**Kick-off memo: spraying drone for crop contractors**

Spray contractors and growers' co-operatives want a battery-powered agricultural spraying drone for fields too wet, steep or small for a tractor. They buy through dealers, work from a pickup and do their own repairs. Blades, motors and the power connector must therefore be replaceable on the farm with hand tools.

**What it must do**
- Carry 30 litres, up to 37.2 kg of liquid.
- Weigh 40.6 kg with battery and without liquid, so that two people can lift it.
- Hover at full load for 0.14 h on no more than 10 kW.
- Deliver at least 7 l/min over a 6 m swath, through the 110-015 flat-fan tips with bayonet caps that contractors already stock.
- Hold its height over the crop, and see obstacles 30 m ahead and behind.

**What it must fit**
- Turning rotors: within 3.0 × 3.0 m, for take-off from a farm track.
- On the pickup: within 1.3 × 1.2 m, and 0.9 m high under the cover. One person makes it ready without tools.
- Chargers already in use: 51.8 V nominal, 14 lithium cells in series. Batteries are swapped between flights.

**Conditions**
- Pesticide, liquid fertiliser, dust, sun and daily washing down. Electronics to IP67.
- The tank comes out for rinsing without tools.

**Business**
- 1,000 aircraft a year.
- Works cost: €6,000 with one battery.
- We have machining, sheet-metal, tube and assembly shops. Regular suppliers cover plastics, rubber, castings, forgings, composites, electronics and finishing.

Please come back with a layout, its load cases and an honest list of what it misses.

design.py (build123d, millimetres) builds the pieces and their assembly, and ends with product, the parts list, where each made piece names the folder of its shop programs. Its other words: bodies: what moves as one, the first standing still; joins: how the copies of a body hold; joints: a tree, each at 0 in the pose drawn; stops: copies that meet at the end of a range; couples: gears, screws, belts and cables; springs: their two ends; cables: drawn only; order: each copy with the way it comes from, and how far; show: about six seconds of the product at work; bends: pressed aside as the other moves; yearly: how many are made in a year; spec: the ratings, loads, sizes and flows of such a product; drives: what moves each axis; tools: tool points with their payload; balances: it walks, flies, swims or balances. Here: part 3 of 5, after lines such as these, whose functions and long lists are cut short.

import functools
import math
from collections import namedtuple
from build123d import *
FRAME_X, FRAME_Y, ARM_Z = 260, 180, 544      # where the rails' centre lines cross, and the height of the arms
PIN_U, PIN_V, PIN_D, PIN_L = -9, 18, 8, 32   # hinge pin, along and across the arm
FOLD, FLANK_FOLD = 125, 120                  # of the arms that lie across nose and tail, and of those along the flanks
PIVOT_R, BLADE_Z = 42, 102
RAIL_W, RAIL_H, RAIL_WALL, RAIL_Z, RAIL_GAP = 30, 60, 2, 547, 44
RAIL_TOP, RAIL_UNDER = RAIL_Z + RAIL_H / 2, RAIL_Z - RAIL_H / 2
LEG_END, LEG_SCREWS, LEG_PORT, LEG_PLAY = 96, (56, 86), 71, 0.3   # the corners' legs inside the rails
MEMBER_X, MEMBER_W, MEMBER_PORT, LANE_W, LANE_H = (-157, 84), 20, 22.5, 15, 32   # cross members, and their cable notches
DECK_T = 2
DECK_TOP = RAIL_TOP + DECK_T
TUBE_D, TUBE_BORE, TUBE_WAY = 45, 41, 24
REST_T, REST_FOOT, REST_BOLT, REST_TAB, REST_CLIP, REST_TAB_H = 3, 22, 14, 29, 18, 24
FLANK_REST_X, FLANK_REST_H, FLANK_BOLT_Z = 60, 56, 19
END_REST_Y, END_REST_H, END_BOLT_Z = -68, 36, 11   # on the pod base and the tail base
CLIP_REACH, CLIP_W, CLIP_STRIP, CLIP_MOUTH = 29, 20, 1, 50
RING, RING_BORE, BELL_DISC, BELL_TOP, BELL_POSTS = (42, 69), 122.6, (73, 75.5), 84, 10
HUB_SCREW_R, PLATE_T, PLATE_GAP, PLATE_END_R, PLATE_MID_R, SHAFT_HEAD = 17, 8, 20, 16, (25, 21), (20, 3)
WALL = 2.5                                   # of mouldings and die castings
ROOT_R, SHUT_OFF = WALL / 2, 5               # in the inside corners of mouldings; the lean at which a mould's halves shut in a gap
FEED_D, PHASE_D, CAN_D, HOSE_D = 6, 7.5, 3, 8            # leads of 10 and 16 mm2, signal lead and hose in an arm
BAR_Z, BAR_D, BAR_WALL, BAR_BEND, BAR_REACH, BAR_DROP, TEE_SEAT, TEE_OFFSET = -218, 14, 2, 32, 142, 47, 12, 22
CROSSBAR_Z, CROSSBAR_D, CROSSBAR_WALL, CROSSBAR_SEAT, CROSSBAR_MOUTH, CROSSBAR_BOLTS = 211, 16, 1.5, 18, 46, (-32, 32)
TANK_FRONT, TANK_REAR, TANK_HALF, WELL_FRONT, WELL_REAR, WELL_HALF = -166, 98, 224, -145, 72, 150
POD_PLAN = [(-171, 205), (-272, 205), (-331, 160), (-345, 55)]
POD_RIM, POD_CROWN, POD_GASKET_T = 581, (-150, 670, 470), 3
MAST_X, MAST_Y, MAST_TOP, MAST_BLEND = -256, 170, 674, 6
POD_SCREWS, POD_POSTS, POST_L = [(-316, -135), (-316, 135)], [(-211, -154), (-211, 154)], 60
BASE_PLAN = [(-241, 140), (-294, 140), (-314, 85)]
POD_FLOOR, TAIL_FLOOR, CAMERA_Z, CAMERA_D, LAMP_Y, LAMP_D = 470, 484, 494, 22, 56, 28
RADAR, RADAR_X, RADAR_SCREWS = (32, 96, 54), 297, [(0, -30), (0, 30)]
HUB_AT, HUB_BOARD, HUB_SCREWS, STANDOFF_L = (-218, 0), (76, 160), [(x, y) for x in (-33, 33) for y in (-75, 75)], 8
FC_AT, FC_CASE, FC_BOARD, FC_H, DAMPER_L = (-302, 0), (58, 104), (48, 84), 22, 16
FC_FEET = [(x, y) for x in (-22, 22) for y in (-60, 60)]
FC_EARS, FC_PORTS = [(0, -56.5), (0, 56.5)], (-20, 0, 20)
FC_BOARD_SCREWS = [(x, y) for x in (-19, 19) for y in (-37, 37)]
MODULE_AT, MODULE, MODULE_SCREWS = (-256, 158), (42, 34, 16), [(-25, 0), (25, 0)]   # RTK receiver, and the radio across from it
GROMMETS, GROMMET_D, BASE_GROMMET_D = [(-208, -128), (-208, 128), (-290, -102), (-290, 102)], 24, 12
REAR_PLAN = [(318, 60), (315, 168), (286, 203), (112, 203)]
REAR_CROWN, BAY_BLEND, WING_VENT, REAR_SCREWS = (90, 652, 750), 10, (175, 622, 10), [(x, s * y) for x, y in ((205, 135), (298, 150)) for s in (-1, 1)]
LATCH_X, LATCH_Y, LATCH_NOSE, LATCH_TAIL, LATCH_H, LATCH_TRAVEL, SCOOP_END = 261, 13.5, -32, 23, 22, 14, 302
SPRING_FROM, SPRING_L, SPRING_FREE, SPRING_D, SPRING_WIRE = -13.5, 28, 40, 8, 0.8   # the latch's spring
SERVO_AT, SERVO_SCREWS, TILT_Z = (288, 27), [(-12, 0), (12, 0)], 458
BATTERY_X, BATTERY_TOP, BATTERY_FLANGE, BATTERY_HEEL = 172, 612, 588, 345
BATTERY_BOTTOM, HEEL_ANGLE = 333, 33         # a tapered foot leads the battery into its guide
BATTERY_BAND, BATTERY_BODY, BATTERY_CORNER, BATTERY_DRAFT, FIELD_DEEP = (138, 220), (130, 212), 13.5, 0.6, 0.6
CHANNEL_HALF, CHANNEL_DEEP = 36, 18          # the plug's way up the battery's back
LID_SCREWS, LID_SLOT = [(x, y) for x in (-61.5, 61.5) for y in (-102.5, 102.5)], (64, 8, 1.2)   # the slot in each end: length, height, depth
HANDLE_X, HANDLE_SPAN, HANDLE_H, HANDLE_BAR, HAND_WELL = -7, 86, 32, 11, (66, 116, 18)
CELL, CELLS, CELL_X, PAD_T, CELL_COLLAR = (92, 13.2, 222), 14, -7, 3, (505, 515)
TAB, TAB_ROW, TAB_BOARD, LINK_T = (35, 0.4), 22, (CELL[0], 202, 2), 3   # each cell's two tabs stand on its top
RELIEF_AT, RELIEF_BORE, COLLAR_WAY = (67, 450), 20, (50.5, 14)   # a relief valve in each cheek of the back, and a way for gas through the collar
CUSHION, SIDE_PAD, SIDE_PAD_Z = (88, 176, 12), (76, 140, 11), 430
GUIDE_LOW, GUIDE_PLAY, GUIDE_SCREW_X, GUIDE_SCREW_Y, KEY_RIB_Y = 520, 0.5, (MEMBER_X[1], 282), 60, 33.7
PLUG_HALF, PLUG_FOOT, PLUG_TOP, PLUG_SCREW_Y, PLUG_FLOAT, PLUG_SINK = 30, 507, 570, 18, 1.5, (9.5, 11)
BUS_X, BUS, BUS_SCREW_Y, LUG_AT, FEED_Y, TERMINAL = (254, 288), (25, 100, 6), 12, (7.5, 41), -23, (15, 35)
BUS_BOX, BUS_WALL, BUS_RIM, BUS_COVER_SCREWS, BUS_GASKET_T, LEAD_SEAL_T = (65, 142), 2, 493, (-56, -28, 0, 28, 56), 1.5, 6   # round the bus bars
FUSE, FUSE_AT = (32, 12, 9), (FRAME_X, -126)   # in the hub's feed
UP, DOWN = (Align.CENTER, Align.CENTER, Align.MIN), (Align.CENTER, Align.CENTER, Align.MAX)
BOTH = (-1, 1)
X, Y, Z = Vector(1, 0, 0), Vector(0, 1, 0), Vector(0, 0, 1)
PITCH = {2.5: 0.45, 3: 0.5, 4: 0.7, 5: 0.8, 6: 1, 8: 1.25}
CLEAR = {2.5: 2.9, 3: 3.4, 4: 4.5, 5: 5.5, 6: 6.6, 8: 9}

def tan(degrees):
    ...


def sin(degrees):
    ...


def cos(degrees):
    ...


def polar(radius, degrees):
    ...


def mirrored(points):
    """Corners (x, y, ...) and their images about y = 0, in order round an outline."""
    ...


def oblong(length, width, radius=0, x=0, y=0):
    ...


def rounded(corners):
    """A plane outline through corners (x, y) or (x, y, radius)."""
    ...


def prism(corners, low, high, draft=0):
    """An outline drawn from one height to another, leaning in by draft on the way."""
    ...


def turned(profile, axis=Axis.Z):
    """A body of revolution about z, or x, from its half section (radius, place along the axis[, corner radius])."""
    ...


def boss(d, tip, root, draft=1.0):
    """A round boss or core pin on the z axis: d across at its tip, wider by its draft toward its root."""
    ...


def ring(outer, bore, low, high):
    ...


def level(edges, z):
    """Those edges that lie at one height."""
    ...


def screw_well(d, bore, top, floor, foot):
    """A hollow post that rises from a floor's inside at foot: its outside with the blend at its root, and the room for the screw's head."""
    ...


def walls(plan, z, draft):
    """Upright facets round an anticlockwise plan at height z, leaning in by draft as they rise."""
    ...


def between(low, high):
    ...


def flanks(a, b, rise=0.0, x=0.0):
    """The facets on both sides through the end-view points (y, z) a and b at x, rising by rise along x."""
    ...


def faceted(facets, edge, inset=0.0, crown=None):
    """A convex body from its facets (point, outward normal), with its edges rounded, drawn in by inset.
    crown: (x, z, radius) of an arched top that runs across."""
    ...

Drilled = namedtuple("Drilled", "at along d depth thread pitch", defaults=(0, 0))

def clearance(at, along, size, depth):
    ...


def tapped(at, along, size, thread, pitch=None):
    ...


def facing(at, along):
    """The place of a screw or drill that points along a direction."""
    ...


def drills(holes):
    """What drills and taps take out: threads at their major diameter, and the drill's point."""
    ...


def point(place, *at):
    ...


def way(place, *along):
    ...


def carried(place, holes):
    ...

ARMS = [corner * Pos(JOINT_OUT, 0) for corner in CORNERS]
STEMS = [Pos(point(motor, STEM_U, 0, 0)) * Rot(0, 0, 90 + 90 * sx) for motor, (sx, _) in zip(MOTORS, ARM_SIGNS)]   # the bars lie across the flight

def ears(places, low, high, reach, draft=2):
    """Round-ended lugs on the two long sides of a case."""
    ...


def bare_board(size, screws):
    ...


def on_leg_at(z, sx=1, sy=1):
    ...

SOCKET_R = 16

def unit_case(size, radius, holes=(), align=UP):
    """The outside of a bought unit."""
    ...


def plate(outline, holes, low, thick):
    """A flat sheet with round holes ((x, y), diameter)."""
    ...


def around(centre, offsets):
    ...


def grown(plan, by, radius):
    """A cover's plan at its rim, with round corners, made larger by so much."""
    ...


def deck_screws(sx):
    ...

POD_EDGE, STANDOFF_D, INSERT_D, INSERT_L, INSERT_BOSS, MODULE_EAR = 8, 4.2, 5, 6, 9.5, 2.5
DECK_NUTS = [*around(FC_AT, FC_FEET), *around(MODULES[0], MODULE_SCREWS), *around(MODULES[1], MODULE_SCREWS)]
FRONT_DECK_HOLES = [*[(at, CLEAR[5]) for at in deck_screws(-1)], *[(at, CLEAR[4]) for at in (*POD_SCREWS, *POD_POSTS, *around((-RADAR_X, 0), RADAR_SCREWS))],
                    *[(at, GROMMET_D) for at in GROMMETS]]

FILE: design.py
FRONT_DECK_DRILLED = [Drilled(Vector(*at, DECK_TOP), -Z, STANDOFF_D - 0.03, DECK_T + 1) for at in (*around(HUB_AT, HUB_SCREWS), *DECK_NUTS)]


def front_deck_blank():
    return plate(grown(POD_PLAN, 1, POD_EDGE), FRONT_DECK_HOLES, RAIL_TOP, DECK_T)


def make_front_deck():
    with BuildPart() as part:
        add(front_deck_blank())
        add(drills(FRONT_DECK_DRILLED), mode=Mode.SUBTRACT)
    return part.part


def make_pod_gasket():
    with BuildPart() as part:
        with BuildSketch(Plane.XY.offset(DECK_TOP)):
            add(grown(POD_PLAN, 1, POD_EDGE))
            add(grown(POD_PLAN, -5, POD_EDGE), mode=Mode.SUBTRACT)
        extrude(amount=POD_GASKET_T)
    return part.part


MASTS = [(MAST_X, s * MAST_Y) for s in BOTH]
POST_TOP, ANTENNA_STUD = DECK_TOP + POST_L, 8


@functools.cache
def pod_body(inset=0.0):
    """An arched top, bevelled flanks and brow corners, and two cones for the antennas."""
    facets = [*walls(mirrored(POD_PLAN), POD_RIM, 1.5), *flanks((166, 669), (205, 630), 0.2, POD_PLAN[0][0]), *between(POD_RIM - 30, 700)[:1],
              *[((-331, s * 160, 620), (-0.55, s * 0.45, 0.9)) for s in BOTH]]
    with BuildPart() as body:
        add(faceted(facets, POD_EDGE, inset, POD_CROWN))
        with Locations(*MASTS):
            add(turned([(0, 612), (22 - inset, 612), (15 - inset, MAST_TOP - inset, 4 - inset), (0, MAST_TOP - inset)]))
        fillet(body.edges(Select.NEW), MAST_BLEND + inset)
    return body.part


def insert_bosses(places, low, body):
    """Solid bosses from a cover's roof down to low, for M4 inserts."""
    with BuildPart() as bosses:
        with Locations(*places):
            add(boss(INSERT_BOSS, low, low + 80, 0.5))
        add(body, mode=Mode.INTERSECT)
    return bosses.part


def boss_cores(places, low, body):
    with BuildPart() as cores:
        with Locations(*places):
            add(turned([(0, low - 1), (INSERT_D / 2, low - 1), (INSERT_D / 2, low + INSERT_L), (INSERT_D / 2 - 0.8, low + 80), (0, low + 80)]))
        add(body, mode=Mode.INTERSECT)
    return cores.part


def make_pod_cover():
    with BuildPart() as part:
        add(pod_body())
        add(pod_body(WALL), mode=Mode.SUBTRACT)
        split(bisect_by=Plane.XY.offset(POD_RIM))
        for places, low in ((POD_SCREWS, DECK_TOP), (POD_POSTS, POST_TOP)):
            add(insert_bosses(places, low, pod_body(WALL / 2)))
            add(boss_cores(places, low, pod_body(WALL + 0.5)), mode=Mode.SUBTRACT)
        with Locations(*[(*at, MAST_TOP) for at in MASTS]):
            Cylinder(ANTENNA_STUD / 2 + 0.2, 4 * WALL, mode=Mode.SUBTRACT)
    return part.part


def make_rtk_antenna():
    return turned([(0, -10), (ANTENNA_STUD / 2, -10), (ANTENNA_STUD / 2, 0), (10, 0), (10, 3), (9, 4), (9, 22, 2.5), (0, 22)])


POST_HOLE = tapped((0, 0, 0), Z, 4, 10)


def hexagon_post(length):
    with BuildPart() as part:
        with BuildSketch():
            RegularPolygon(3.5, 6, major_radius=False)
        extrude(amount=length)
        with Locations((0, 0, length)):
            Cylinder(2, INSERT_L, align=UP)
        add(drills([POST_HOLE]), mode=Mode.SUBTRACT)
    return part.part


def grommet(d, wall):
    """The membrane that closes round the leads is left out"""
    r = d / 2
    return turned([(r - 1.5, -1.5), (r + 2, -1.5), (r + 2, 0), (r, 0), (r, wall), (r + 2, wall), (r + 2, wall + 1.5), (r - 1.5, wall + 1.5)])


def make_clinch_nut(d=3, shank=STANDOFF_D, across=6.3, high=1.5):
    return turned([(d / 2, -0.9), (shank / 2, -0.9), (shank / 2, 0), (across / 2, 0), (across / 2, high), (d / 2, high)])


BASE_DRAFT, BASE_WELLS = 1.5, [(-FRAME_X, s * (FRAME_Y - LEG_PORT)) for s in BOTH]
BASE_WELL_FLOOR, BASE_RIM_Z = RAIL_UNDER - 3, RAIL_TOP - 0.5
NOSE_WAY = (-283, -112)   # for the terrain radar's lead
NOSE_PORTS, PORT_NUT_H = [(0, CAMERA_D), (-LAMP_Y, LAMP_D), (LAMP_Y, LAMP_D)], 6


def on_nose(y, z):
    """A place on the outside of the pod base's front wall; its z points out."""
    return Plane((BASE_PLAN[2][0] + (RAIL_TOP - z) * tan(BASE_DRAFT), y, z), x_dir=Y, z_dir=(-1, 0, -tan(BASE_DRAFT))).location


Rest = namedtuple("Rest", "foot skew reach clip holes high")
FOLDS, WEB_Y = (FLANK_FOLD, FOLD, FLANK_FOLD, FOLD), REST_T - REST_BOLT


def rest(foot, k, high, bolt, bolt_z):
    """The bracket for arm k. foot: between its bolts, with x out of the face; its end lies along the folded arm."""
    arm = foot.inverse() * ARMS[k] * Pos(PIN_U, PIN_V) * Rot(0, 0, FOLDS[k]) * Pos(-PIN_U, -PIN_V)
    heading = way(arm, *X)
    skew = round(math.degrees(math.atan(heading.X / heading.Y)))
    reach = round((arm.position.X * cos(skew) + (WEB_Y - arm.position.Y) * sin(skew) - CLIP_REACH) / cos(skew), 1)
    clip = Pos(reach, WEB_Y) * Rot(0, 0, -skew) * Pos(0, -REST_CLIP)
    clip *= Pos(0, 0, round(arm.position.Z + heading.Z * (point(clip, CLIP_REACH, 0, 0).Y - arm.position.Y) / heading.Y, 1))
    return Rest(foot, skew, reach, clip, [*[clearance((REST_T, 0, s * bolt_z), -X, bolt, REST_T + 1) for s in BOTH], clearance(clip.position, way(clip, *-X), 4, REST_T + 1)], high)


FLANK_REST = rest(Plane((FLANK_REST_X, -FRAME_Y - RAIL_W / 2, RAIL_Z), x_dir=-Y, z_dir=Z).location, 2, FLANK_REST_H, 5, FLANK_BOLT_Z)
END_REST = rest(on_nose(END_REST_Y, ARM_Z) * Plane((0, 0, 0), x_dir=Z, z_dir=Y).location, 1, END_REST_H, 4, END_BOLT_Z)
BASE_REST_HOLES = carried(END_REST.foot, [clearance((0, 0, s * END_BOLT_Z), -X, 4, WALL + 1) for s in BOTH])


def rest_taper(sizes):
    """Where its web begins and ends to narrow."""
    return 2 * REST_T + 2, sizes.reach - 4 * REST_T


def arm_rest(sizes):
    """Bent twice: a foot, a tapered web, and an end for the clip."""
    end, (near, far) = Pos(sizes.reach, WEB_Y) * Rot(0, 0, -sizes.skew), rest_taper(sizes)
    inner, tip = sizes.reach - REST_T * (1 + sin(sizes.skew)) / cos(sizes.skew), REST_FOOT - REST_BOLT
    with BuildPart() as part:
        with BuildSketch():
            add(rounded([(0, tip), (0, -REST_BOLT, 2 * REST_T), (inner, -REST_BOLT, REST_T), *[tuple(point(end, x, -REST_TAB, 0))[:2] for x in (-REST_T, 0)],
                         (sizes.reach, WEB_Y, 2 * REST_T), (REST_T, WEB_Y, REST_T), (REST_T, tip)]))
        extrude(amount=sizes.high, both=True)
        with BuildSketch(Plane.XZ):
            add(rounded([(x, z + s * high / 2) for s in BOTH for x, z, high in ((-1, 0, sizes.high), (near, 0, sizes.high), (far, sizes.clip.position.Z, REST_TAB_H),
                                                                                (sizes.reach + REST_TAB, sizes.clip.position.Z, REST_TAB_H))[::-s]]))
        extrude(amount=2 * REST_TAB, both=True, mode=Mode.INTERSECT)
        add(drills(sizes.holes), mode=Mode.SUBTRACT)
    return part.part


def make_flank_rest():
    return arm_rest(FLANK_REST)


def make_end_rest():
    return arm_rest(END_REST)


def make_arm_clip():
    """A coated spring clip that the tube snaps into with about 60 N; drawn 0.3 into the tube."""
    r = TUBE_D / 2 - 0.3
    with BuildPart() as part:
        with BuildSketch(Plane.XZ):
            for grow, mode in ((CLIP_STRIP, Mode.ADD), (0, Mode.SUBTRACT)):
                with Locations((CLIP_REACH, 0)):
                    Circle(r + grow, mode=mode)
                add(rounded(mirrored([(CLIP_REACH, 7 + grow), (CLIP_STRIP - grow, 7 + grow, 1 + grow)])), mode=mode)
            with Locations((CLIP_REACH, 0)):
                add(rounded(mirrored([polar(2 * r, CLIP_MOUTH), (0, 0)])), mode=Mode.SUBTRACT)
            for s in BOTH:
                with Locations(Pos(CLIP_REACH, 0) * Pos(*polar(r + CLIP_STRIP / 2, s * (CLIP_MOUTH + 1))) * Rot(0, 0, s * 35)):
                    Rectangle(10, CLIP_STRIP, align=(Align.MIN, Align.CENTER))
        extrude(amount=CLIP_W / 2, both=True)
        add(drills([clearance((CLIP_STRIP, 0, 0), -X, 4, 2)]), mode=Mode.SUBTRACT)
    return part.part


@functools.cache
def base_body(floor, inset=0.0):
    plan = mirrored([(BASE_PLAN[0][0] + 40, BASE_PLAN[0][1]), *BASE_PLAN[1:]])
    return faceted([*walls(plan, RAIL_TOP, -BASE_DRAFT), *between(floor, RAIL_TOP + 30)], 7, inset)


def base_side(floor):
    """The side view of a lower cover, drawn across."""
    face, under = -FRAME_X - RAIL_W / 2 - 2, RAIL_UNDER - 1
    with BuildPart() as room:
        with BuildSketch(Plane.XZ):
            add(rounded([(-400, floor - 5), (BASE_PLAN[0][0] + 3, floor - 5), (BASE_PLAN[0][0], under, 8), (face, under), (face - 3, BASE_RIM_Z), (-400, BASE_RIM_Z)]))
        extrude(amount=FRAME_Y, both=True)
    return room.part


def radar_gap():
    """In a lower cover's front wall. It ends outside the wall in a leaning face, on which the mould's halves shut."""
    half, low = RADAR[1] / 2 + 1, RAIL_TOP - RADAR[2] - 1
    with BuildPart() as gap:
        with BuildSketch(Plane.YZ.offset(-RADAR_X)):
            add(rounded([(half, low, 3), (half + 3, RAIL_TOP), (-half - 3, RAIL_TOP), (-half, low, 3)]))
        extrude(amount=-30)
        split(bisect_by=Plane((BASE_PLAN[2][0], 0, low), z_dir=(1, 0, tan(SHUT_OFF))))
    return gap.part


def lower_cover(floor):
    """A tray under an end rail, open toward the tank, whose front rises to the deck round the radar."""
    with BuildPart() as part:
        add(base_body(floor))
        add(base_body(floor, WALL), mode=Mode.SUBTRACT)
        add(base_side(floor), mode=Mode.INTERSECT)
        add(radar_gap(), mode=Mode.SUBTRACT)
        post, room = screw_well(17, 12, RAIL_UNDER, BASE_WELL_FLOOR, floor + WALL)
        with Locations(*BASE_WELLS):
            add(post)
            add(room, mode=Mode.SUBTRACT)
            add(boss(CLEAR[5], RAIL_UNDER + 1, floor, 0), mode=Mode.SUBTRACT)
    return part.part


def pod_base_moulding():
    with BuildPart() as part:
        add(lower_cover(POD_FLOOR))
        with Locations((*NOSE_WAY, POD_FLOOR)):
            Cylinder(BASE_GROMMET_D / 2, 4 * WALL, mode=Mode.SUBTRACT)
        for y, d in NOSE_PORTS:
            with Locations((BASE_PLAN[2][0], y, CAMERA_Z)):
                Cylinder(d / 2 + 0.3, 14, rotation=(0, 90, 0), mode=Mode.SUBTRACT)
    return part.part


def make_pod_base():
    with BuildPart() as part:
        add(pod_base_moulding())
        add(drills(BASE_REST_HOLES), mode=Mode.SUBTRACT)
    return part.part


TAIL_WAY = (-270, -84)   # for the leads of servo and camera, beside the bus housing


def tail_base_moulding():
    with BuildPart() as part:
        add(lower_cover(TAIL_FLOOR))
        with Locations(*[(-x, -y, TAIL_FLOOR) for x, y in around(SERVO_AT, SERVO_SCREWS)]):
            Cylinder(CLEAR[3] / 2, 4 * WALL, mode=Mode.SUBTRACT)
        with Locations((*TAIL_WAY, TAIL_FLOOR)):
            Cylinder(BASE_GROMMET_D / 2, 4 * WALL, mode=Mode.SUBTRACT)
    return part.part


def make_tail_base():
    with BuildPart() as part:
        add(tail_base_moulding())
        add(drills(BASE_REST_HOLES), mode=Mode.SUBTRACT)
    return part.part


RADAR_HOLES = [tapped((*at, 0), -Z, 4, 9) for at in RADAR_SCREWS]


def make_obstacle_radar():
    return unit_case(RADAR, 5, RADAR_HOLES, DOWN)


def porthole(d, length):
    """A sealed round unit with a bezel and a domed window; a nut runs on its barrel."""
    return turned([(0, -length), (d / 2, -length, 1), (d / 2, 0), (d / 2 + 2.5, 0), (d / 2 + 2.5, 2.5, 1), (d / 2 - 2, 2.5), (d / 2 - 3, 1), (d / 4, 2, 8), (0, 2.2)])


def make_front_camera():
    return porthole(CAMERA_D, 26)


def make_searchlight():
    return porthole(LAMP_D, 26)


def make_sealed_module():
    with BuildPart() as part:
        add(unit_case(MODULE, 4))
        add(plate(rounded(oblong(MODULE[0] + 18, 12, 4)), [(at, CLEAR[3]) for at in MODULE_SCREWS], 0, MODULE_EAR))
    return part.part


def make_hub_board():
    return bare_board(HUB_BOARD, HUB_SCREWS)


# ======== Flight controller
FC_PLATE, FC_STANDOFF, FC_EAR_H, FC_WINDOW = (62, 136, 2), 4, 3, (62, 12)
FC_PLATE_HOLES = [(at, CLEAR[3]) for at in FC_FEET]

FC_PLATE_DRILLED = [Drilled(Vector(*at, FC_PLATE[2]), -Z, STANDOFF_D - 0.03, 3) for at in (*FC_BOARD_SCREWS, *FC_EARS)]


def flight_plate_blank():
    return plate(rounded(oblong(*FC_PLATE[:2], 8)), FC_PLATE_HOLES, 0, FC_PLATE[2])


def make_flight_plate():
    with BuildPart() as part:
        add(flight_plate_blank())
        add(drills(FC_PLATE_DRILLED), mode=Mode.SUBTRACT)
    return part.part


def flight_body(inset=0.0):
    return faceted([*walls([c[:2] for c in oblong(*FC_CASE)], 0, 2), *between(-20, FC_H)], 4, inset)


def flight_gap():
    return prism(oblong(16, FC_WINDOW[0], 0, FC_CASE[0] / 2), -1, FC_WINDOW[1], 4)


def make_flight_case():
    """A finned lid; the plugs pass the gap in its back."""
    with BuildPart() as part:
        add(flight_body())
        add(ears(FC_EARS, 0, FC_EAR_H, 5))
        add(flight_body(2), mode=Mode.SUBTRACT)
        split(bisect_by=Plane.XY)
        with GridLocations(7, 1, 7, 1):
            add(prism(oblong(2.4, FC_CASE[1] - 14, 0.9), FC_H - 1, FC_H + 4, 3))
        add(flight_gap(), mode=Mode.SUBTRACT)
        with Locations(*FC_EARS):
            Hole(CLEAR[3] / 2)
    return part.part


def make_flight_board():
    return bare_board(FC_BOARD, FC_BOARD_SCREWS)


DAMPER_D, DAMPER_WALL, DAMPER_END, DAMPER_CAPS, DAMPER_STUD = 17, 0.8, 7, (1.5, 5.5), 6
DAMPER_HOLE = Drilled(Vector(0, 0, DAMPER_L), -Z, 3, 4.3, 3.8, PITCH[3])


def make_damper():
    """A thin, vented ball of soft silicone between two threaded caps. Four carry the flight controller at about 15 Hz, against 52 to 71 Hz of the passing blades"""
    low, high = DAMPER_CAPS[0], DAMPER_L - DAMPER_CAPS[1]
    with BuildPart() as part:
        with BuildSketch(Plane.XZ):
            with Locations((0, (low + high) / 2)):
                Ellipse(DAMPER_D / 2, (high - low) / 2 + DAMPER_WALL)
                Ellipse(DAMPER_D / 2 - DAMPER_WALL, (high - low) / 2 - 0.1, mode=Mode.SUBTRACT)
            add([rounded([(0, a), (DAMPER_END / 2, a), (DAMPER_END / 2, b), (0, b)]) for a, b in ((0, low), (high, DAMPER_L))])
            add(rounded([(0, 0), (DAMPER_D, 0), (DAMPER_D, DAMPER_L), (0, DAMPER_L)]), mode=Mode.INTERSECT)
        revolve(axis=Axis.Z)
        Cylinder(1.5, DAMPER_STUD, align=DOWN)
        add(drills([DAMPER_HOLE, Drilled(Vector(0, DAMPER_D / 2, (low + high) / 2), -Y, 1.5, 2)]), mode=Mode.SUBTRACT)
    return part.part


# ======== Tail
GUIDE_SCREWS = [(x, s * GUIDE_SCREW_Y) for x in GUIDE_SCREW_X for s in BOTH]
GUIDE_IN = [size + 2 * GUIDE_PLAY for size in BATTERY_BODY]
REAR_DECK_HOLES = [*[(at, CLEAR[5]) for at in deck_screws(1)], *[(at, CLEAR[4]) for at in (*GUIDE_SCREWS, *REAR_SCREWS, *around((RADAR_X, 0), RADAR_SCREWS))]]
GATE_NOTCH = (2.4, 16)   # in the deck's edge, for what is left of the gate under the cover's rim
SLEEVE_ROOM_R = 50       # the deck's corners over the rear arms stand back, so that the lock sleeves turn clear of them


def make_rear_deck():
    with BuildSketch() as outline:
        front = MEMBER_X[1] - MEMBER_W / 2 + 1
        add(rounded(mirrored([*[(x, y, 16) for x, y in REAR_PLAN[:2]], (*REAR_PLAN[2], SLEEVE_ROOM_R), (REAR_PLAN[3][0] - 8, REAR_PLAN[3][1], 16), (front, WELL_HALF, 8)])))
        add(rounded(oblong(*[size + 2 * (WALL + ROOT_R) for size in GUIDE_IN], 5, BATTERY_X)), mode=Mode.SUBTRACT)
        add(rounded(oblong(2 * GATE_NOTCH[0], GATE_NOTCH[1], 2, REAR_PLAN[0][0])), mode=Mode.SUBTRACT)
    return plate(outline.sketch, REAR_DECK_HOLES, RAIL_TOP, DECK_T)


LATCH_Z, BAY_HALF, BAY_REAR = BATTERY_TOP + 0.3, BATTERY_BAND[1] / 2 + 3, BATTERY_X + BATTERY_BAND[0] / 2 + 3
LATCH, LATCH_SCREWS, LATCH_RIB = Pos(LATCH_X, 0, LATCH_Z), [(LATCH_X, s * LATCH_Y, LATCH_Z) for s in BOTH], 15
WING_HOLES = [Drilled(Vector(WING_VENT[0], s * BAY_HALF, WING_VENT[1]), s * Y, WING_VENT[2], 2 * WALL + 1) for s in BOTH]


@functools.cache
def rear_body(inset=0.0):
    """Two wings and a back round the battery, with a scoop for its latch."""
    bay = [*walls([c[:2] for c in oblong(2 * (BAY_REAR - 60), 2 * BAY_HALF, 0, 60)], DECK_TOP, -1.5), *between(500, 700)]
    scoop = [*walls([c[:2] for c in oblong(2 * (SCOOP_END - 240), 108, 0, 240)], LATCH_Z, -25), *between(LATCH_Z, 670)]
    with BuildPart() as body:
        add(faceted([*walls(mirrored(REAR_PLAN), DECK_TOP, 1.5), *flanks((165, 652), (203, 626), -0.1, REAR_PLAN[3][0]), *between(DECK_TOP - 40, 700)[:1]], 16, inset, REAR_CROWN))
        add(faceted(bay, 4, -inset), mode=Mode.SUBTRACT)
        fillet([edge for edge in body.edges(Select.NEW) if edge.center().Z > DECK_TOP], BAY_BLEND - inset)
        add(faceted(scoop, 4, -inset), mode=Mode.SUBTRACT)
        fillet(body.edges(Select.NEW), ROOT_R + WALL - inset)
    return body.part


def flange_gap():
    """In the bay's back wall, over the guide's flange."""
    return prism(oblong(20, 2 * GUIDE_SCREW_Y + 22, 0, BAY_REAR), DECK_TOP - 1, DECK_TOP + 3.5, SHUT_OFF)


def rear_moulding():
    with BuildPart() as part:
        add(rear_body())
        add(rear_body(WALL), mode=Mode.SUBTRACT)
        split(bisect_by=Plane.XY.offset(DECK_TOP))
        add(insert_bosses(REAR_SCREWS, DECK_TOP, rear_body(WALL / 2)))
        add(boss_cores(REAR_SCREWS, DECK_TOP, rear_body(WALL + 0.5)), mode=Mode.SUBTRACT)
        with BuildPart():   # ribs under the latch, from the bay's wall to the back
            add([prism(oblong(90, 1.5, 0, BAY_REAR + 40, y), LATCH_Z - LATCH_RIB, LATCH_Z + 20, -0.5) for y in (-LATCH_Y, 0, LATCH_Y)])
            add(rear_body(WALL / 2), mode=Mode.INTERSECT)
            with Locations(*LATCH_SCREWS):
                add(boss(INSERT_BOSS, -LATCH_RIB, -1))
        fillet([edge for edge in part.edges(Select.NEW) if edge.center().Z > LATCH_Z - LATCH_RIB + 1], 0.8)
        with Locations(*LATCH_SCREWS):
            Hole(INSERT_D / 2)
        add(LATCH * prism(oblong(WALL, SPRING_D - 1, 0.5, SPRING_FROM + SPRING_L + WALL / 2), -1, SPRING_D, 0.5))   # the spring's seat
        add(flange_gap(), mode=Mode.SUBTRACT)
    return part.part


def make_rear_cover():
    with BuildPart() as part:
        add(rear_moulding())
        add(drills(WING_HOLES), mode=Mode.SUBTRACT)
    return part.part


LATCH_T, LATCH_PIN, LATCH_PIN_L, SPINE_W, SPINE_H = 3.8, 5, 4, SPRING_D + 6.4, SPRING_D + 3.5


def latch_hollows():
    """The room under its nose, and the spring's tunnel."""
    wide, back = SPINE_W - 2 * WALL, SPRING_FROM - WALL
    with BuildPart() as hollows:
        add(prism(oblong(back - LATCH_NOSE - 5, wide, 1, (back + LATCH_NOSE + 5) / 2), -1, LATCH_H - 5, 1))
        split(bisect_by=Plane((LATCH_NOSE + 5, 0, 3.5), z_dir=(-LATCH_H, 0, LATCH_TRAVEL)), keep=Keep.BOTTOM)
        add(prism(oblong(LATCH_TAIL - WALL - SPRING_FROM, wide, 0.5, (LATCH_TAIL - WALL + SPRING_FROM) / 2), -1, SPINE_H - WALL, 0.5))
    return hollows.part


def make_battery_latch():
    """A sprung slide. The battery pushes its ramp aside on the way in, and its nose then lies over the lid; a finger on the fin draws it back."""
    front = LATCH_NOSE + LATCH_TRAVEL - 1
    with BuildPart() as part:
        add(prism(oblong(SPRING_FROM - LATCH_NOSE, SPINE_W, 1, (SPRING_FROM + LATCH_NOSE) / 2), 0, LATCH_H, 1))
        add(prism(oblong(LATCH_TAIL - front, SPINE_W, 1, (LATCH_TAIL + front) / 2), 0, SPINE_H, 1))
        split(bisect_by=Plane((LATCH_NOSE, 0, 1.5), z_dir=(-LATCH_H, 0, LATCH_TRAVEL)), keep=Keep.BOTTOM)
        add(prism(oblong(LATCH_TAIL - front, 2 * LATCH_Y + 13, 3, (LATCH_TAIL + front) / 2), 0, LATCH_T, 1))
        add(prism(oblong(3, 2 * LATCH_Y + 5, 1, LATCH_TAIL - 2), LATCH_T - 1, LATCH_H, 1))
        add(latch_hollows(), mode=Mode.SUBTRACT)
        with BuildSketch():
            with Locations(*[(-LATCH_TRAVEL / 2, s * LATCH_Y) for s in BOTH]):
                SlotOverall(LATCH_TRAVEL + LATCH_PIN, LATCH_PIN + 0.2)
        extrude(amount=LATCH_T, mode=Mode.SUBTRACT)
    return part.part


def make_latch_spring():
    """It presses with 10 N, and with 21 N when the latch is drawn back."""
    return ring(SPRING_D, SPRING_D - 2 * SPRING_WIRE, 0, SPRING_L)


def make_latch_screw():
    with BuildPart() as part:
        add(turned([(0, -6), (2, -6), (2, 0), (LATCH_PIN / 2, 0), (LATCH_PIN / 2, LATCH_PIN_L), (4.5, LATCH_PIN_L), (4.5, LATCH_PIN_L + 4, 0.5), (0, LATCH_PIN_L + 4)]))
        add(key_socket(2.5, LATCH_PIN_L + 4, 2), mode=Mode.SUBTRACT)
    return part.part


SERVO, HORN_T, HORN_SCREWS, EYE, BRACKET_T, BRACKET_HALF = (34, 20, 38), 5, (-5, 5), 28, 1.5, 9
TILT = Pos(SERVO_AT[0], SERVO_AT[1] - SERVO[1] / 2 - HORN_T, TILT_Z)   # on the face of the servo's horn
EYE_Y, EYE_SCREWS = -BRACKET_T - 3 - EYE / 2, (-6, 6)
SERVO_HOLES = [tapped((*at, 0), -Z, 3, 7) for at in SERVO_SCREWS]
HORN_HOLES = [tapped((x, 0, 0), Y, 2.5, 4.6) for x in HORN_SCREWS]
EYE_HOLES = [tapped((-EYE / 2, EYE_Y + y, 0), X, 2.5, 6) for y in EYE_SCREWS]


def make_servo():
    with BuildPart() as part:
        add(unit_case(SERVO, 3, SERVO_HOLES, DOWN))
        with Locations((0, -SERVO[1] / 2, TILT_Z - TAIL_FLOOR)):
            Cylinder(3.03, 16, rotation=(90, 0, 0), mode=Mode.SUBTRACT)
    return part.part


def make_servo_horn():
    with BuildPart() as part:
        add(Rot(0, 0, 90) * turned([(0, 0), (8, 0), (8, HORN_T - 0.1), (3, HORN_T - 0.1), (3, HORN_T + 7.9), (0, HORN_T + 7.9)], Axis.X))
        for hole in HORN_HOLES:
            with Locations(facing(hole.at, hole.along)):
                Cylinder(hole.d / 2, hole.thread, align=DOWN, mode=Mode.SUBTRACT)
    return part.part


BRACKET_TIP, BRACKET_END = 10, EYE_Y - 11


def make_camera_bracket():
    back = -EYE / 2
    with BuildPart() as part:
        with BuildSketch():
            add(rounded([(BRACKET_TIP, 0), (back - BRACKET_T, 0, 2 * BRACKET_T), (back - BRACKET_T, BRACKET_END), (back, BRACKET_END), (back, -BRACKET_T, BRACKET_T), (BRACKET_TIP, -BRACKET_T)]))
        extrude(amount=BRACKET_HALF, both=True)
        add(drills([clearance(hole.at, -hole.along, 2.5, 2) for hole in HORN_HOLES + EYE_HOLES]), mode=Mode.SUBTRACT)
    return part.part


def make_rear_camera():
    with BuildPart() as part:
        with Locations((0, EYE_Y)):
            add(unit_case((EYE, EYE, EYE), 3, align=Align.CENTER))
            add(turned([(0, 0), (9, 0), (9, EYE / 2 + 8, 1), (6.5, EYE / 2 + 8), (6, EYE / 2 + 6.5), (0, EYE / 2 + 7.5)], Axis.X))
        add(drills(EYE_HOLES), mode=Mode.SUBTRACT)
    return part.part


# ======== Battery; its own origin lies on the floor under its middle
LID_RIM, CHANNEL_X = BATTERY_FLANGE + 3, BATTERY_BODY[0] / 2 - CHANNEL_DEEP
SOCKET_X, SOCKET_SIZE = CHANNEL_X + 10, (16, 60, BATTERY_FLANGE - PLUG_TOP - PLUG_FLOAT)


def battery_plan(inset=0.0):
    (x, y), cut = (size / 2 - inset for size in BATTERY_BODY), BATTERY_CORNER - inset * 0.6
    return mirrored([(CHANNEL_X - inset, CHANNEL_HALF + inset, 2 + inset), (x, CHANNEL_HALF + inset, 8 - inset), (x, y - cut, 9 - inset), (x - cut, y, 9 - inset),
                     (cut - x, y, 9 - inset), (-x, y - cut, 9 - inset)])


def battery_body(top, inset=0.0):
    """Drafted walls, and a tapered foot under the cells."""
    heel = [size - 2 * (BATTERY_FLANGE - BATTERY_HEEL) * tan(BATTERY_DRAFT) for size in BATTERY_BODY]
    with BuildPart() as body:
        add(prism(battery_plan(inset), top, BATTERY_BOTTOM - 1, BATTERY_DRAFT))
        add(faceted([*walls([c[:2] for c in oblong(*heel)], BATTERY_HEEL, -HEEL_ANGLE), *between(BATTERY_BOTTOM, BATTERY_TOP)], 5, inset), mode=Mode.INTERSECT)
        fillet([edge for edge in level(body.edges(), BATTERY_BOTTOM + inset) if edge.center().X > 0 and abs(edge.center().Y) < CHANNEL_HALF], ROOT_R + WALL - inset)
    return body.part


RELIEF_HOLES = [Drilled(Vector(BATTERY_BODY[0] / 2 - (BATTERY_FLANGE - RELIEF_AT[1]) * tan(BATTERY_DRAFT), s * RELIEF_AT[0], RELIEF_AT[1]),
                        Vector(-cos(BATTERY_DRAFT), 0, sin(BATTERY_DRAFT)), RELIEF_BORE, WALL + 1) for s in BOTH]


def battery_case_moulding():
    """Open at the top; its flange rests on the guide, and the channel in its back passes over the plug."""
    with BuildPart() as part:
        add(battery_body(BATTERY_FLANGE))
        with BuildPart(mode=Mode.SUBTRACT):   # a sunk field down each end, under the lid's slot
            add(prism(oblong(LID_SLOT[0], 2 * BATTERY_BAND[1]), BATTERY_FLANGE - 8, BATTERY_HEEL - 4, -BATTERY_DRAFT))
            add(prism(oblong(2 * BATTERY_BAND[0], BATTERY_BODY[1] - 2 * FIELD_DEEP), BATTERY_FLANGE, BATTERY_BOTTOM, BATTERY_DRAFT), mode=Mode.SUBTRACT)
        add(prism(oblong(*BATTERY_BAND, 6), BATTERY_FLANGE, LID_RIM))
        fillet(part.faces().filter_by(Plane.XY).sort_by(Axis.Z)[-2].inner_wires()[0].edges(), ROOT_R)
        add(battery_body(LID_RIM, WALL), mode=Mode.SUBTRACT)
        add(prism(oblong(10, 48, 2, SOCKET_X), BATTERY_FLANGE - 1, LID_RIM + 1), mode=Mode.SUBTRACT)
        with Locations(*[(*at, LID_RIM) for at in LID_SCREWS]):
            Cylinder(1.95, 2 * WALL, align=DOWN, mode=Mode.SUBTRACT)
    return part.part


def make_battery_case():
    with BuildPart() as part:
        add(battery_case_moulding())
        add(drills(RELIEF_HOLES), mode=Mode.SUBTRACT)
    return part.part


def make_relief_valve():
    """Bonded inside the wall, with its grille flush outside. It breathes through a membrane, and opens wide at 0.1 bar, when the lid bears 240 N"""
    r = RELIEF_BORE / 2 - 0.1
    with BuildPart() as part:
        add(turned([(0, -0.3), (r, -0.3), (r, -WALL), (r + 4, -WALL), (r + 4, -WALL - 1.5), (r + 1, -WALL - 1.5), (r + 1, -WALL - 7), (r - 1, -WALL - 7), (r - 1, -1.5), (0, -1.5)]))
        with PolarLocations(5.5, 6):
            Cylinder(2.5, 2 * WALL, mode=Mode.SUBTRACT)
        with Locations((0, 0, -WALL - 5)):
            Cylinder(r, 0.8)
    return part.part


HANDLE_SCREWS = [(HANDLE_X, s * (HANDLE_SPAN - 12)) for s in BOTH]
PANEL_X, PANEL, PANEL_WAY = 40, (24, 70, 3), -29
SLOT_PLANES = [Plane((0, s * (BATTERY_BAND[1] / 2 - LID_SLOT[2]), LID_RIM + 2 + LID_SLOT[1] / 2), X, s * Y) for s in BOTH]


@functools.cache
def lid_body(inset=0.0):
    with BuildPart() as body:
        add(faceted([*walls([c[:2] for c in oblong(*BATTERY_BAND)], LID_RIM, BATTERY_DRAFT), *between(LID_RIM - 20, BATTERY_TOP)], 6, inset))
        add(faceted([*walls([c[:2] for c in oblong(*HAND_WELL[:2], 0, HANDLE_X)], BATTERY_TOP, -10), *between(BATTERY_TOP - HAND_WELL[2], BATTERY_TOP + 20)], 6, -inset), mode=Mode.SUBTRACT)
        fillet(body.edges(Select.NEW), ROOT_R + WALL - inset)
    return body.part


def make_battery_lid():
    with BuildPart() as part:
        add(lid_body())
        add(lid_body(WALL), mode=Mode.SUBTRACT)
        split(bisect_by=Plane.XY.offset(LID_RIM))
        add([plane * prism(oblong(*LID_SLOT[:2], 2), 0, WALL, -10) for plane in SLOT_PLANES], mode=Mode.SUBTRACT)
        with Locations(*LID_SCREWS):
            add(boss(7, LID_RIM, BATTERY_TOP - 1.5, 0.5))
            add(boss(2.6, BATTERY_TOP - 3.5, LID_RIM - 1, 0.4), mode=Mode.SUBTRACT)
        with Locations(*[(*at, BATTERY_TOP) for at in HANDLE_SCREWS], (PANEL_X, PANEL_WAY, BATTERY_TOP)):
            Cylinder(2.3, 4 * WALL, mode=Mode.SUBTRACT)
    return part.part


BAR_UNDER, HANDLE_W = BATTERY_TOP + HANDLE_H - HANDLE_BAR, 22


def handle_body(inset=0.0):
    top = BATTERY_TOP + HANDLE_H
    return faceted([*walls([c[:2] for c in oblong(HANDLE_W, 2 * HANDLE_SPAN, 0, HANDLE_X)], BATTERY_TOP, 2), *flanks((HANDLE_SPAN - 16, top), (HANDLE_SPAN, top - 12)), *between(BATTERY_TOP - 20, top)], 4, inset)


def hand_gap():
    half = HAND_WELL[1] / 2
    with BuildPart() as gap:
        with BuildSketch(Plane.YZ):
            add(rounded([(half, BATTERY_TOP - 1), (half - 3, BAR_UNDER, 8), (3 - half, BAR_UNDER, 8), (-half, BATTERY_TOP - 1)]))
        extrude(amount=BATTERY_BAND[0], both=True)
    return gap.part


def make_battery_handle():
    """It stands over the battery's centre of mass; with the lid's well it leaves 110 x 35 for the hand."""
    with BuildPart() as part:
        add(handle_body())
        add(handle_body(WALL), mode=Mode.SUBTRACT)
        split(bisect_by=Plane.XY.offset(BATTERY_TOP))
        add(hand_gap(), mode=Mode.SUBTRACT)
        with BuildPart():
            with Locations(*HANDLE_SCREWS):
                add(boss(8.2, BATTERY_TOP, BATTERY_TOP + HANDLE_H, 0.8))
            add(handle_body(1), mode=Mode.INTERSECT)
        with Locations(*HANDLE_SCREWS):
            add(boss(2.8, BATTERY_TOP + HANDLE_H - 7, BATTERY_TOP - 1, 0.7), mode=Mode.SUBTRACT)
    return part.part


def make_handle_grip():
    """Closes the handle's hollow from below, with a round belly for the fingers"""
    wide, length = HANDLE_W - 2 * (BAR_UNDER - BATTERY_TOP) * tan(2), HAND_WELL[1] - 22
    with BuildPart() as part:
        add(faceted([*walls([c[:2] for c in oblong(wide, length)], BAR_UNDER, -3), *between(BAR_UNDER - 3.5, BAR_UNDER + 10)], 3))
        split(bisect_by=Plane.XY.offset(BAR_UNDER), keep=Keep.BOTTOM)
        add(prism(oblong(wide - 2 * WALL - 0.1, length - 4, 2), BAR_UNDER, BAR_UNDER + 4, 2))
    return part.part


BUMPER, BUMPER_T = (25, 21), 2


def bumper_body(inset=0.0):
    """The corner that a bumper covers, with its top at z = 0."""
    return faceted([*walls([(0, 0), (-60, 0), (-60, -60), (0, -60)], 0, BATTERY_DRAFT), *between(-60, 0)], 6, inset)


def make_battery_bumper():
    with BuildPart() as part:
        add(bumper_body(-BUMPER_T))
        add(bumper_body(), mode=Mode.SUBTRACT)
        add(prism(oblong(2 * BUMPER[0], 2 * BUMPER[0], 8), -BUMPER[1], 2 * BUMPER_T, 3), mode=Mode.INTERSECT)
    return part.part


TAB_H, LINK_L, LINK_RIB = TAB_BOARD[2] + LINK_T, CELL[1] - TAB[1], 1.6
CELL_YS = [(k - (CELLS - 1) / 2) * CELL[1] for k in range(CELLS)]
LINKS = [((-TAB_ROW, TAB_ROW)[k % 2], (k - CELLS / 2) * CELL[1]) for k in range(CELLS + 1)]   # in two rows by turns; the first and the last are the pack's poles


def make_cell():
    """Every other cell is turned round, so that a plus tab stands beside a minus tab."""
    with BuildPart() as part:
        add(unit_case(CELL, 3))
        with Locations(*[(s * TAB_ROW, 0, CELL[2]) for s in BOTH]):
            Box(*TAB, TAB_H, align=UP)
    return part.part


def make_tab_board():
    """Lies on the stack, with a slot for each tab. It carries the links, and its ribs part them from one another and from the manager"""
    (wide, long, thick), top = TAB_BOARD, TAB_H + 0.5
    with BuildPart() as part:
        add(prism(oblong(wide, long, 3), 0, thick))
        add(prism(oblong(LINK_RIB, long - 2), thick - 1, top, 1))
        add([prism(oblong(wide / 2 - 2, LINK_RIB, 0, math.copysign(wide / 4 - 1, -x), y), thick - 1, top, 1) for x, y in LINKS[1:-1]])
        with BuildSketch():
            with Locations(*[(s * TAB_ROW, y) for y in CELL_YS for s in BOTH]):
                SlotOverall(TAB[0] + 2, TAB[1] + 1)
        extrude(amount=thick, mode=Mode.SUBTRACT)
    return part.part


def make_cell_link():
    """Lies between two tabs, and is laser-welded to both along its top edges: 105 mm2, for 193 A in hover and 450 A peak"""
    with BuildPart() as part:
        Box(TAB[0], LINK_L, LINK_T, align=UP)
    return part.part


def make_cell_pad():
    return plate(rounded(oblong(CELL[0], CELLS * CELL[1], 4)), [], 0, PAD_T)


def make_cell_cushion():
    """Fills the case's tapered foot, and carries the cells."""
    return plate(rounded(oblong(*CUSHION[:2], 8)), [], 0, CUSHION[2])


def make_side_pad():
    """Presses on each end of the stack, and gives as the pouches swell: the case leaves them 9% of room."""
    return plate(rounded(oblong(*SIDE_PAD[:2], 4)), [], 0, SIDE_PAD[2])


def make_cell_collar():
    """Steadies the stack of cells in the case."""
    with BuildSketch() as outline:
        add(rounded(battery_plan(WALL + (LID_RIM - CELL_COLLAR[1]) * tan(BATTERY_DRAFT))))
        add(rounded(oblong(CELL[0] - 0.6, CELLS * CELL[1] - 0.6, 3, CELL_X)), mode=Mode.SUBTRACT)
    return plate(outline.sketch, [((COLLAR_WAY[0], s * RELIEF_AT[0]), COLLAR_WAY[1]) for s in BOTH], CELL_COLLAR[0], CELL_COLLAR[1] - CELL_COLLAR[0])


BMS = (84, 170, 12)


def make_battery_manager():
    return unit_case(BMS, 4)


def make_battery_panel():
    """Power button and four charge lamps."""
    with BuildPart() as part:
        add(unit_case(PANEL, 3))
        with Locations((0, -22, PANEL[2])):
            Cylinder(7, 1.5, align=UP)
        with Locations((0, 12, PANEL[2])):
            with GridLocations(1, 10, 1, 4):
                Box(5, 6, 0.6, align=UP)
    return part.part


BLADES = (6, 46, 12)   # the contact block that enters the battery's socket


def make_battery_socket():
    """Its contacts float, so that the guide and not the plug takes the battery's side loads."""
    with BuildPart() as part:
        Box(*SOCKET_SIZE, align=DOWN)
        add(prism(oblong(9.8, 47.8, 2), 0, 5))
        with Locations((0, 0, -SOCKET_SIZE[2])):
            Box(*[size + 2 * PLUG_FLOAT for size in BLADES[:2]], BLADES[2], align=UP, mode=Mode.SUBTRACT)
    return part.part


PLUG_BACK = FRAME_X - RAIL_W / 2
PLUG_FRONT, BUS_MID, BUS_ROOF = BATTERY_X + CHANNEL_X + 2, sum(BUS_X) / 2, PLUG_FOOT + BUS_WALL
GASKET_FITTED = BUS_GASKET_T * 2 / 3
PLUG_SOLE, FOOT_HALF = BUS_ROOF + GASKET_FITTED, TERMINAL[1] / 2 + 8
PLUG_BOLTS = [clearance((PLUG_FRONT + PLUG_SINK[1], s * PLUG_SCREW_Y, RAIL_Z), X, 5, PLUG_BACK - PLUG_FRONT) for s in BOTH]
PLUG_HOLES = [Drilled(Vector(x, s * BUS_SCREW_Y, PLUG_FOOT), Z, 6, 7.8, 7.3, PITCH[6]) for x in BUS_X for s in BOTH]


def make_battery_plug():
    """A spare that is screwed on: its foot reaches under the rail, with a terminal for each bus bar. With the four bus screws and its own two out, it comes away into the battery's bay."""
    end = BUS_MID + BUS_BOX[0] / 2
    with BuildPart() as part:
        add(prism(oblong(PLUG_BACK - PLUG_FRONT, 2 * PLUG_HALF, 2, (PLUG_FRONT + PLUG_BACK) / 2), PLUG_SOLE, PLUG_TOP))
        add(prism(oblong(end - PLUG_FRONT, 2 * FOOT_HALF, 3, (PLUG_FRONT + end) / 2), PLUG_SOLE, RAIL_UNDER))
        add([prism(oblong(*TERMINAL, 2, x), PLUG_FOOT, PLUG_SOLE) for x in BUS_X])
        with Locations((BATTERY_X + SOCKET_X, 0, PLUG_TOP)):
            Box(*BLADES, align=UP)
        chamfer(part.edges().group_by(Axis.Z)[-1], 1.5)
        with Locations(*[facing(hole.at, X) for hole in PLUG_BOLTS]):
            Cylinder(PLUG_SINK[0] / 2, PLUG_SINK[1], align=UP, mode=Mode.SUBTRACT)
        add(drills(PLUG_BOLTS + PLUG_HOLES), mode=Mode.SUBTRACT)
    return part.part


GUIDE_FLANGE, GUIDE_LEAD = DECK_TOP + 3, 0.8   # the lead-in clears the blend under the battery's flange


def guide_sleeve(grow):
    return prism(oblong(GUIDE_IN[0] + 2 * grow, GUIDE_IN[1] + 2 * grow, 1.5 + grow, BATTERY_X), BATTERY_FLANGE, GUIDE_LOW, BATTERY_DRAFT)


def plug_gap():
    """In the guide's back wall. Its front leans between the ribs, so that the mould's halves shut there at an angle."""
    top = PLUG_TOP + 3
    with BuildPart() as gap:
        add(prism(oblong(40, 2 * KEY_RIB_Y - 1.4, 0, PLUG_BACK), GUIDE_LOW - 1, top, 0.5))
        split(bisect_by=Plane((BATTERY_X + GUIDE_IN[0] / 2 - 2, 0, top), z_dir=(1, 0, -tan(SHUT_OFF))))
    return gap.part


def make_battery_guide():
    """Two ribs run in the battery's channel: a battery that is turned round lands on them, not on the contacts."""
    with BuildPart() as part:
        add(guide_sleeve(WALL))
        split(bisect_by=Plane.XY.offset(DECK_TOP), keep=Keep.BOTTOM)
        add(prism(oblong(GUIDE_IN[0] + 2 * WALL + 0.4, GUIDE_IN[1] + 2 * WALL + 0.4, 4.2, BATTERY_X), DECK_TOP, BATTERY_FLANGE, BATTERY_DRAFT))
        add(prism(oblong(GUIDE_SCREW_X[1] - GUIDE_SCREW_X[0] + 16, 2 * GUIDE_SCREW_Y + 18, 8, sum(GUIDE_SCREW_X) / 2), DECK_TOP, GUIDE_FLANGE, BATTERY_DRAFT))
        add(prism(oblong(2 * (BAY_REAR - BATTERY_X) - 2, 2 * BAY_HALF - 2, 8, BATTERY_X), DECK_TOP, GUIDE_FLANGE, BATTERY_DRAFT))   # a ledge that bears on the deck all round
        fillet([edge for face in part.faces().filter_by(Plane.XY) for root in face.inner_wires() for edge in root.edges()], ROOT_R)
        add(guide_sleeve(0), mode=Mode.SUBTRACT)
        chamfer(part.faces().sort_by(Axis.Z)[-1].inner_wires()[0].edges(), GUIDE_LEAD)
        add([prism(oblong(CHANNEL_DEEP - 1, 3.6, 1, BATTERY_X + (GUIDE_IN[0] - CHANNEL_DEEP) / 2 + 1.5, s * KEY_RIB_Y), GUIDE_LOW, BATTERY_FLANGE - 2 * ROOT_R, 0.5) for s in BOTH])
        fillet(part.edges(Select.NEW).filter_by(lambda edge: edge.length > CHANNEL_DEEP), ROOT_R)
        add(plug_gap(), mode=Mode.SUBTRACT)
        with Locations(*[(*at, GUIDE_FLANGE) for at in GUIDE_SCREWS]):
            Hole(CLEAR[4] / 2)
    return part.part


LUGS = [(x * LUG_AT[0], y * LUG_AT[1]) for y in BOTH for x in BOTH]
BUS_HOLES = [*[tapped((*at, 0), Z, 5, BUS[2] + 2) for at in (*LUGS, (0, FEED_Y))], *[clearance((0, s * BUS_SCREW_Y, 0), Z, 6, BUS[2] + 1) for s in BOTH]]


def make_bus_bar():
    with BuildPart() as part:
        Box(*BUS, align=UP)
        add(drills(BUS_HOLES), mode=Mode.SUBTRACT)
    return part.part


LUG_T, LUG_L, LUG_D, FEED_LUG_D, LUG_WASHER = 1.5, 21, 7, 4.4, (10, 5.3, 1)


def lug(barrel):
    with BuildPart() as part:
        add(plate(rounded(oblong(10, 17, 4.5, 0, 3.5)), [((0, 0), 5.3)], -LUG_T, LUG_T))
        with Locations((0, (LUG_L + 9) / 2, -barrel / 2 - 0.1)):
            Cylinder(barrel / 2, LUG_L - 9, rotation=(90, 0, 0))
    return part.part


BUS_IN, BUS_UNDER = [size - 2 * BUS_WALL for size in BUS_BOX], PLUG_FOOT - BUS[2]
LUG_Z, FEED_Z, HUB_FEED_D = BUS_UNDER - LUG_D / 2, BUS_UNDER - FEED_LUG_D / 2, 3
LUGS_OUT, SIGNAL_IN = BUS_BOX[1] / 2 + 2, (296, -FOOT_HALF, 513.5)   # where the leads are clear of the housing; where the CAN lead enters the plug
COVER_TOP, COVER_BOSS, COVER_SCREWS = BUS_RIM - GASKET_FITTED, 6, [(BUS_MID, y) for y in BUS_COVER_SCREWS]
TERMINAL_WAY, TERMINAL_LIP = [size + 0.6 for size in TERMINAL], 1.2
LIP_ROOM = 0.3   # between the lips and the plug's sole, so that the bars seat on their terminals alone


def bus_room(grow=0.0):
    with BuildPart() as room:
        add(faceted([*walls([c[:2] for c in oblong(*BUS_IN, 0, BUS_MID)], BUS_RIM, 1), *between(BUS_RIM - 10, PLUG_FOOT)], BUS_WALL / 2, -grow))
        split(bisect_by=Plane.XY.offset(BUS_RIM))
    return room.part


def lead_gap(side):
    return prism(oblong(BUS_IN[0] - 4, 4 * BUS_WALL, 0, BUS_MID, side * BUS_IN[1] / 2), BUS_RIM - 1, BUS_UNDER + 2, 3)


def make_bus_housing():
    """The plug's gasket presses its roof on the bars, and a wall parts plus from minus; the leads leave by a gap in each end"""
    with BuildPart() as part:
        add(bus_room(BUS_WALL))
        add(bus_room(), mode=Mode.SUBTRACT)
        add([lead_gap(s) for s in BOTH], mode=Mode.SUBTRACT)
        with BuildPart() as barrier:
            add(prism(oblong(1.5, BUS_IN[1] - 2 * LEAD_SEAL_T, 0, BUS_MID), BUS_RIM, PLUG_FOOT + 1, -0.5))
            with Locations(*COVER_SCREWS):
                add(boss(COVER_BOSS, COVER_TOP, PLUG_FOOT + 1, 0.5))
            fillet(barrier.edges(Select.NEW).filter_by(lambda edge: abs((edge % 0.5).Z) > 0.9), 0.6 * BUS_WALL)
        fillet(level(part.edges(Select.NEW), PLUG_FOOT), BUS_WALL / 2)
        with Locations(*COVER_SCREWS):
            add(boss(2.15, PLUG_FOOT - 1, COVER_TOP - 1, 0.6), mode=Mode.SUBTRACT)
        for x in BUS_X:
            add(prism(oblong(*[size + 2 * TERMINAL_LIP for size in TERMINAL_WAY], 3.5, x), BUS_ROOF - 1, PLUG_SOLE - LIP_ROOM))
            add(prism(oblong(*TERMINAL_WAY, 2.3, x), PLUG_FOOT - 1, PLUG_SOLE + 1), mode=Mode.SUBTRACT)
    return part.part


def make_plug_gasket():
    """Sponge round the plug's terminals, squeezed by a third"""
    with BuildSketch() as outline:
        add(rounded(oblong(BUS_BOX[0] - 1, 2 * FOOT_HALF, 3, BUS_MID)))
        add([rounded(oblong(*[size + 2 * TERMINAL_LIP + 0.4 for size in TERMINAL_WAY], 3.7, x)) for x in BUS_X], mode=Mode.SUBTRACT)
    return plate(outline.sketch, [], BUS_ROOF, BUS_GASKET_T)


def bus_cover_outline():
    return rounded(oblong(*BUS_BOX, 1.5 * BUS_WALL, BUS_MID))


def make_bus_cover():
    """With the tail base off, it opens on the bus screws and on every lug"""
    return plate(bus_cover_outline(), [(at, CLEAR[3]) for at in COVER_SCREWS], COVER_TOP - WALL, WALL)


def make_bus_gasket():
    """Sponge, squeezed by a third under the housing's rim and the lead seals"""
    with BuildSketch() as outline:
        add(bus_cover_outline())
        add(rounded(oblong(BUS_IN[0] - 4, BUS_IN[1] - 2 * LEAD_SEAL_T, 1, BUS_MID)), mode=Mode.SUBTRACT)
    return plate(outline.sketch, [], COVER_TOP, BUS_GASKET_T)


def lead_seal(feeds):
    """Threaded on the leads before their lugs are crimped, it is shut in at one end of the housing, 0.7 tight. Its own y runs upward from the housing's rim"""
    half, high = BUS_IN[0] / 2 + 0.7, PLUG_FOOT - BUS_RIM + 0.7
    holes = [*[((x + s * LUG_AT[0] - BUS_MID, LUG_Z - BUS_RIM), FEED_D - 0.4) for x in BUS_X for s in BOTH], *[((x - BUS_MID, FEED_Z - BUS_RIM), HUB_FEED_D - 0.4) for x in feeds]]
    return plate(rounded([(half, 0), (half - high * tan(1), high, 0.5), (high * tan(1) - half, high, 0.5), (-half, 0)]), holes, 0, LEAD_SEAL_T)


def make_left_lead_seal():
    return lead_seal(BUS_X)


def make_right_lead_seal():
    return lead_seal(())


def make_fuse_holder():
    return unit_case(FUSE, 2, align=DOWN)


# ======== Standard parts
def key_socket(across, top, deep):
    with BuildPart() as key:
        with BuildSketch(Plane.XY.offset(top)):
            RegularPolygon(across / 2, 6, major_radius=False)
        extrude(amount=-deep)
    return key.part


HEADS = {"ISO4762": {2.5: (4.5, 2.5, 2), 3: (5.5, 3, 2.5), 4: (7, 4, 3), 5: (8.5, 5, 4), 6: (10, 6, 5)},
         "ISO7380": {2.5: (4.7, 1.3, 1.5), 3: (5.7, 1.65, 2), 4: (7.6, 2.2, 2.5), 5: (9.5, 2.75, 3), 6: (10.5, 3.3, 4), 8: (14, 4.4, 5)},
         "TAPPING": {2.9: (5.5, 2.4, 2), 3.5: (6.6, 2.9, 2.5), 4.2: (8, 3.5, 3)}}   # head diameter, height and key


@functools.cache
def make_screw(name):
    standard, size = name.split()
    d, length = (float(v) for v in size.lstrip("M").split("x"))
    head, high, key = HEADS[standard][d]
    tip = (0.1 * d, 0.8 * d) if standard == "TAPPING" else (0.38 * d, 0.12 * d)
    crown = [(head / 2, 0.9 * high), (0.45 * head, high)] if standard == "ISO4762" else [(head / 2, 0.15 * high), (0.42 * head, 0.6 * high), (0.62 * key, high)]
    with BuildPart() as part:
        add(turned([(0, -length), (tip[0], -length), (d / 2, tip[1] - length), (d / 2, 0), (head / 2, 0), *crown, (0, high)]))
        add(key_socket(key, high, 0.55 * high), mode=Mode.SUBTRACT)
    return part.part


def make_nut(d, across, high, collar=0):
    with BuildPart() as part:
        with BuildSketch():
            RegularPolygon(across / 2, 6, major_radius=False)
        extrude(amount=high)
        if collar:
            Cylinder(across / 2 - 0.3, high + collar, align=UP)
        Hole(d / 2)
    return part.part


def make_dowel(d, length):
    return turned([(0, 0), (0.4 * d, 0), (d / 2, 0.1 * d), (d / 2, length - 0.1 * d), (0.4 * d, length), (0, length)])


def make_o_ring(bore, cord):
    with BuildPart() as part:
        Torus((bore + cord) / 2, cord / 2)
    return part.part


# ======== Where every copy stands
def each(frames, *places):
    return [frame * place for frame in frames for place in places]


def standing(points, z):
    return [Pos(*at, z) for at in points]


def driven(points, z, along):
    """Upright screws or inserts that bear at height z."""
    return [facing((*at, z), along) for at in points]


def entering(holes, grip=0.0):
    """The screws of these holes, through a piece of that thickness."""
    return [facing(hole.at - hole.along * grip, hole.along) for hole in holes]


HOME = [Location()]
BATTERY = Pos(BATTERY_X, 0)
CROSSBAR_X, LEG_WAIST = on_leg_at(CROSSBAR_Z).X, SOCKET_R - 0.2
RADAR_MOUNT = Pos(-CROSSBAR_X, 0, CROSSBAR_Z)
FLIGHT = Pos(*FC_AT, DECK_TOP + DAMPER_L)
HUB_Z, FC_BOARD_Z = RAIL_TOP + STANDOFF_L, FC_PLATE[2] + FC_STANDOFF
CLAMP_Z, RETAINER = BELL_TOP + PLATE_T, (18, 6.4, 1.6)
CELL_FOOT = BATTERY_BOTTOM + WALL + CUSHION[2]
CELL_TOP = CELL_FOOT + CELL[2]
MANAGER_Z = CELL_TOP + TAB_H + 0.5 + PAD_T

LID_CORNER = [size / 2 - (BATTERY_TOP - LID_RIM) * tan(BATTERY_DRAFT) for size in BATTERY_BAND]
BLADE_PIVOTS = [Rot(0, 0, turn) * Pos(PIVOT_R, 0, BLADE_Z) for turn in (0, 180)]
NOZZLES = each(STEMS, Pos(TEE_OFFSET, 0, BAR_Z - BAR_DROP) * Rot(0, 0, 180), *[Pos(0, s * BAR_REACH, BAR_Z - BAR_DROP) * Rot(0, 0, -90 * s) for s in BOTH])
BUSES = [Pos(x, 0, BUS_UNDER) for x in BUS_X]
LUG_PLACES = each(BUSES, *[Pos(x, y) * Rot(0, 0, 0 if y > 0 else 180) for x, y in LUGS])
FEED_PLACES = each(BUSES, Pos(0, FEED_Y) * Rot(0, 0, 180))
RAILS = [Pos(0, s * FRAME_Y, RAIL_Z) for s in BOTH]
PORTHOLES = [on_nose(y, CAMERA_Z) for y, _ in NOSE_PORTS]
PORT_NUTS = each(PORTHOLES, Pos(0, 0, -WALL) * Rot(180, 0, 0))
COLLAR_SCREW_L = 8
SIDE_RAILS = [RAILS[0], RAILS[1] * Rot(180, 0, 0)]
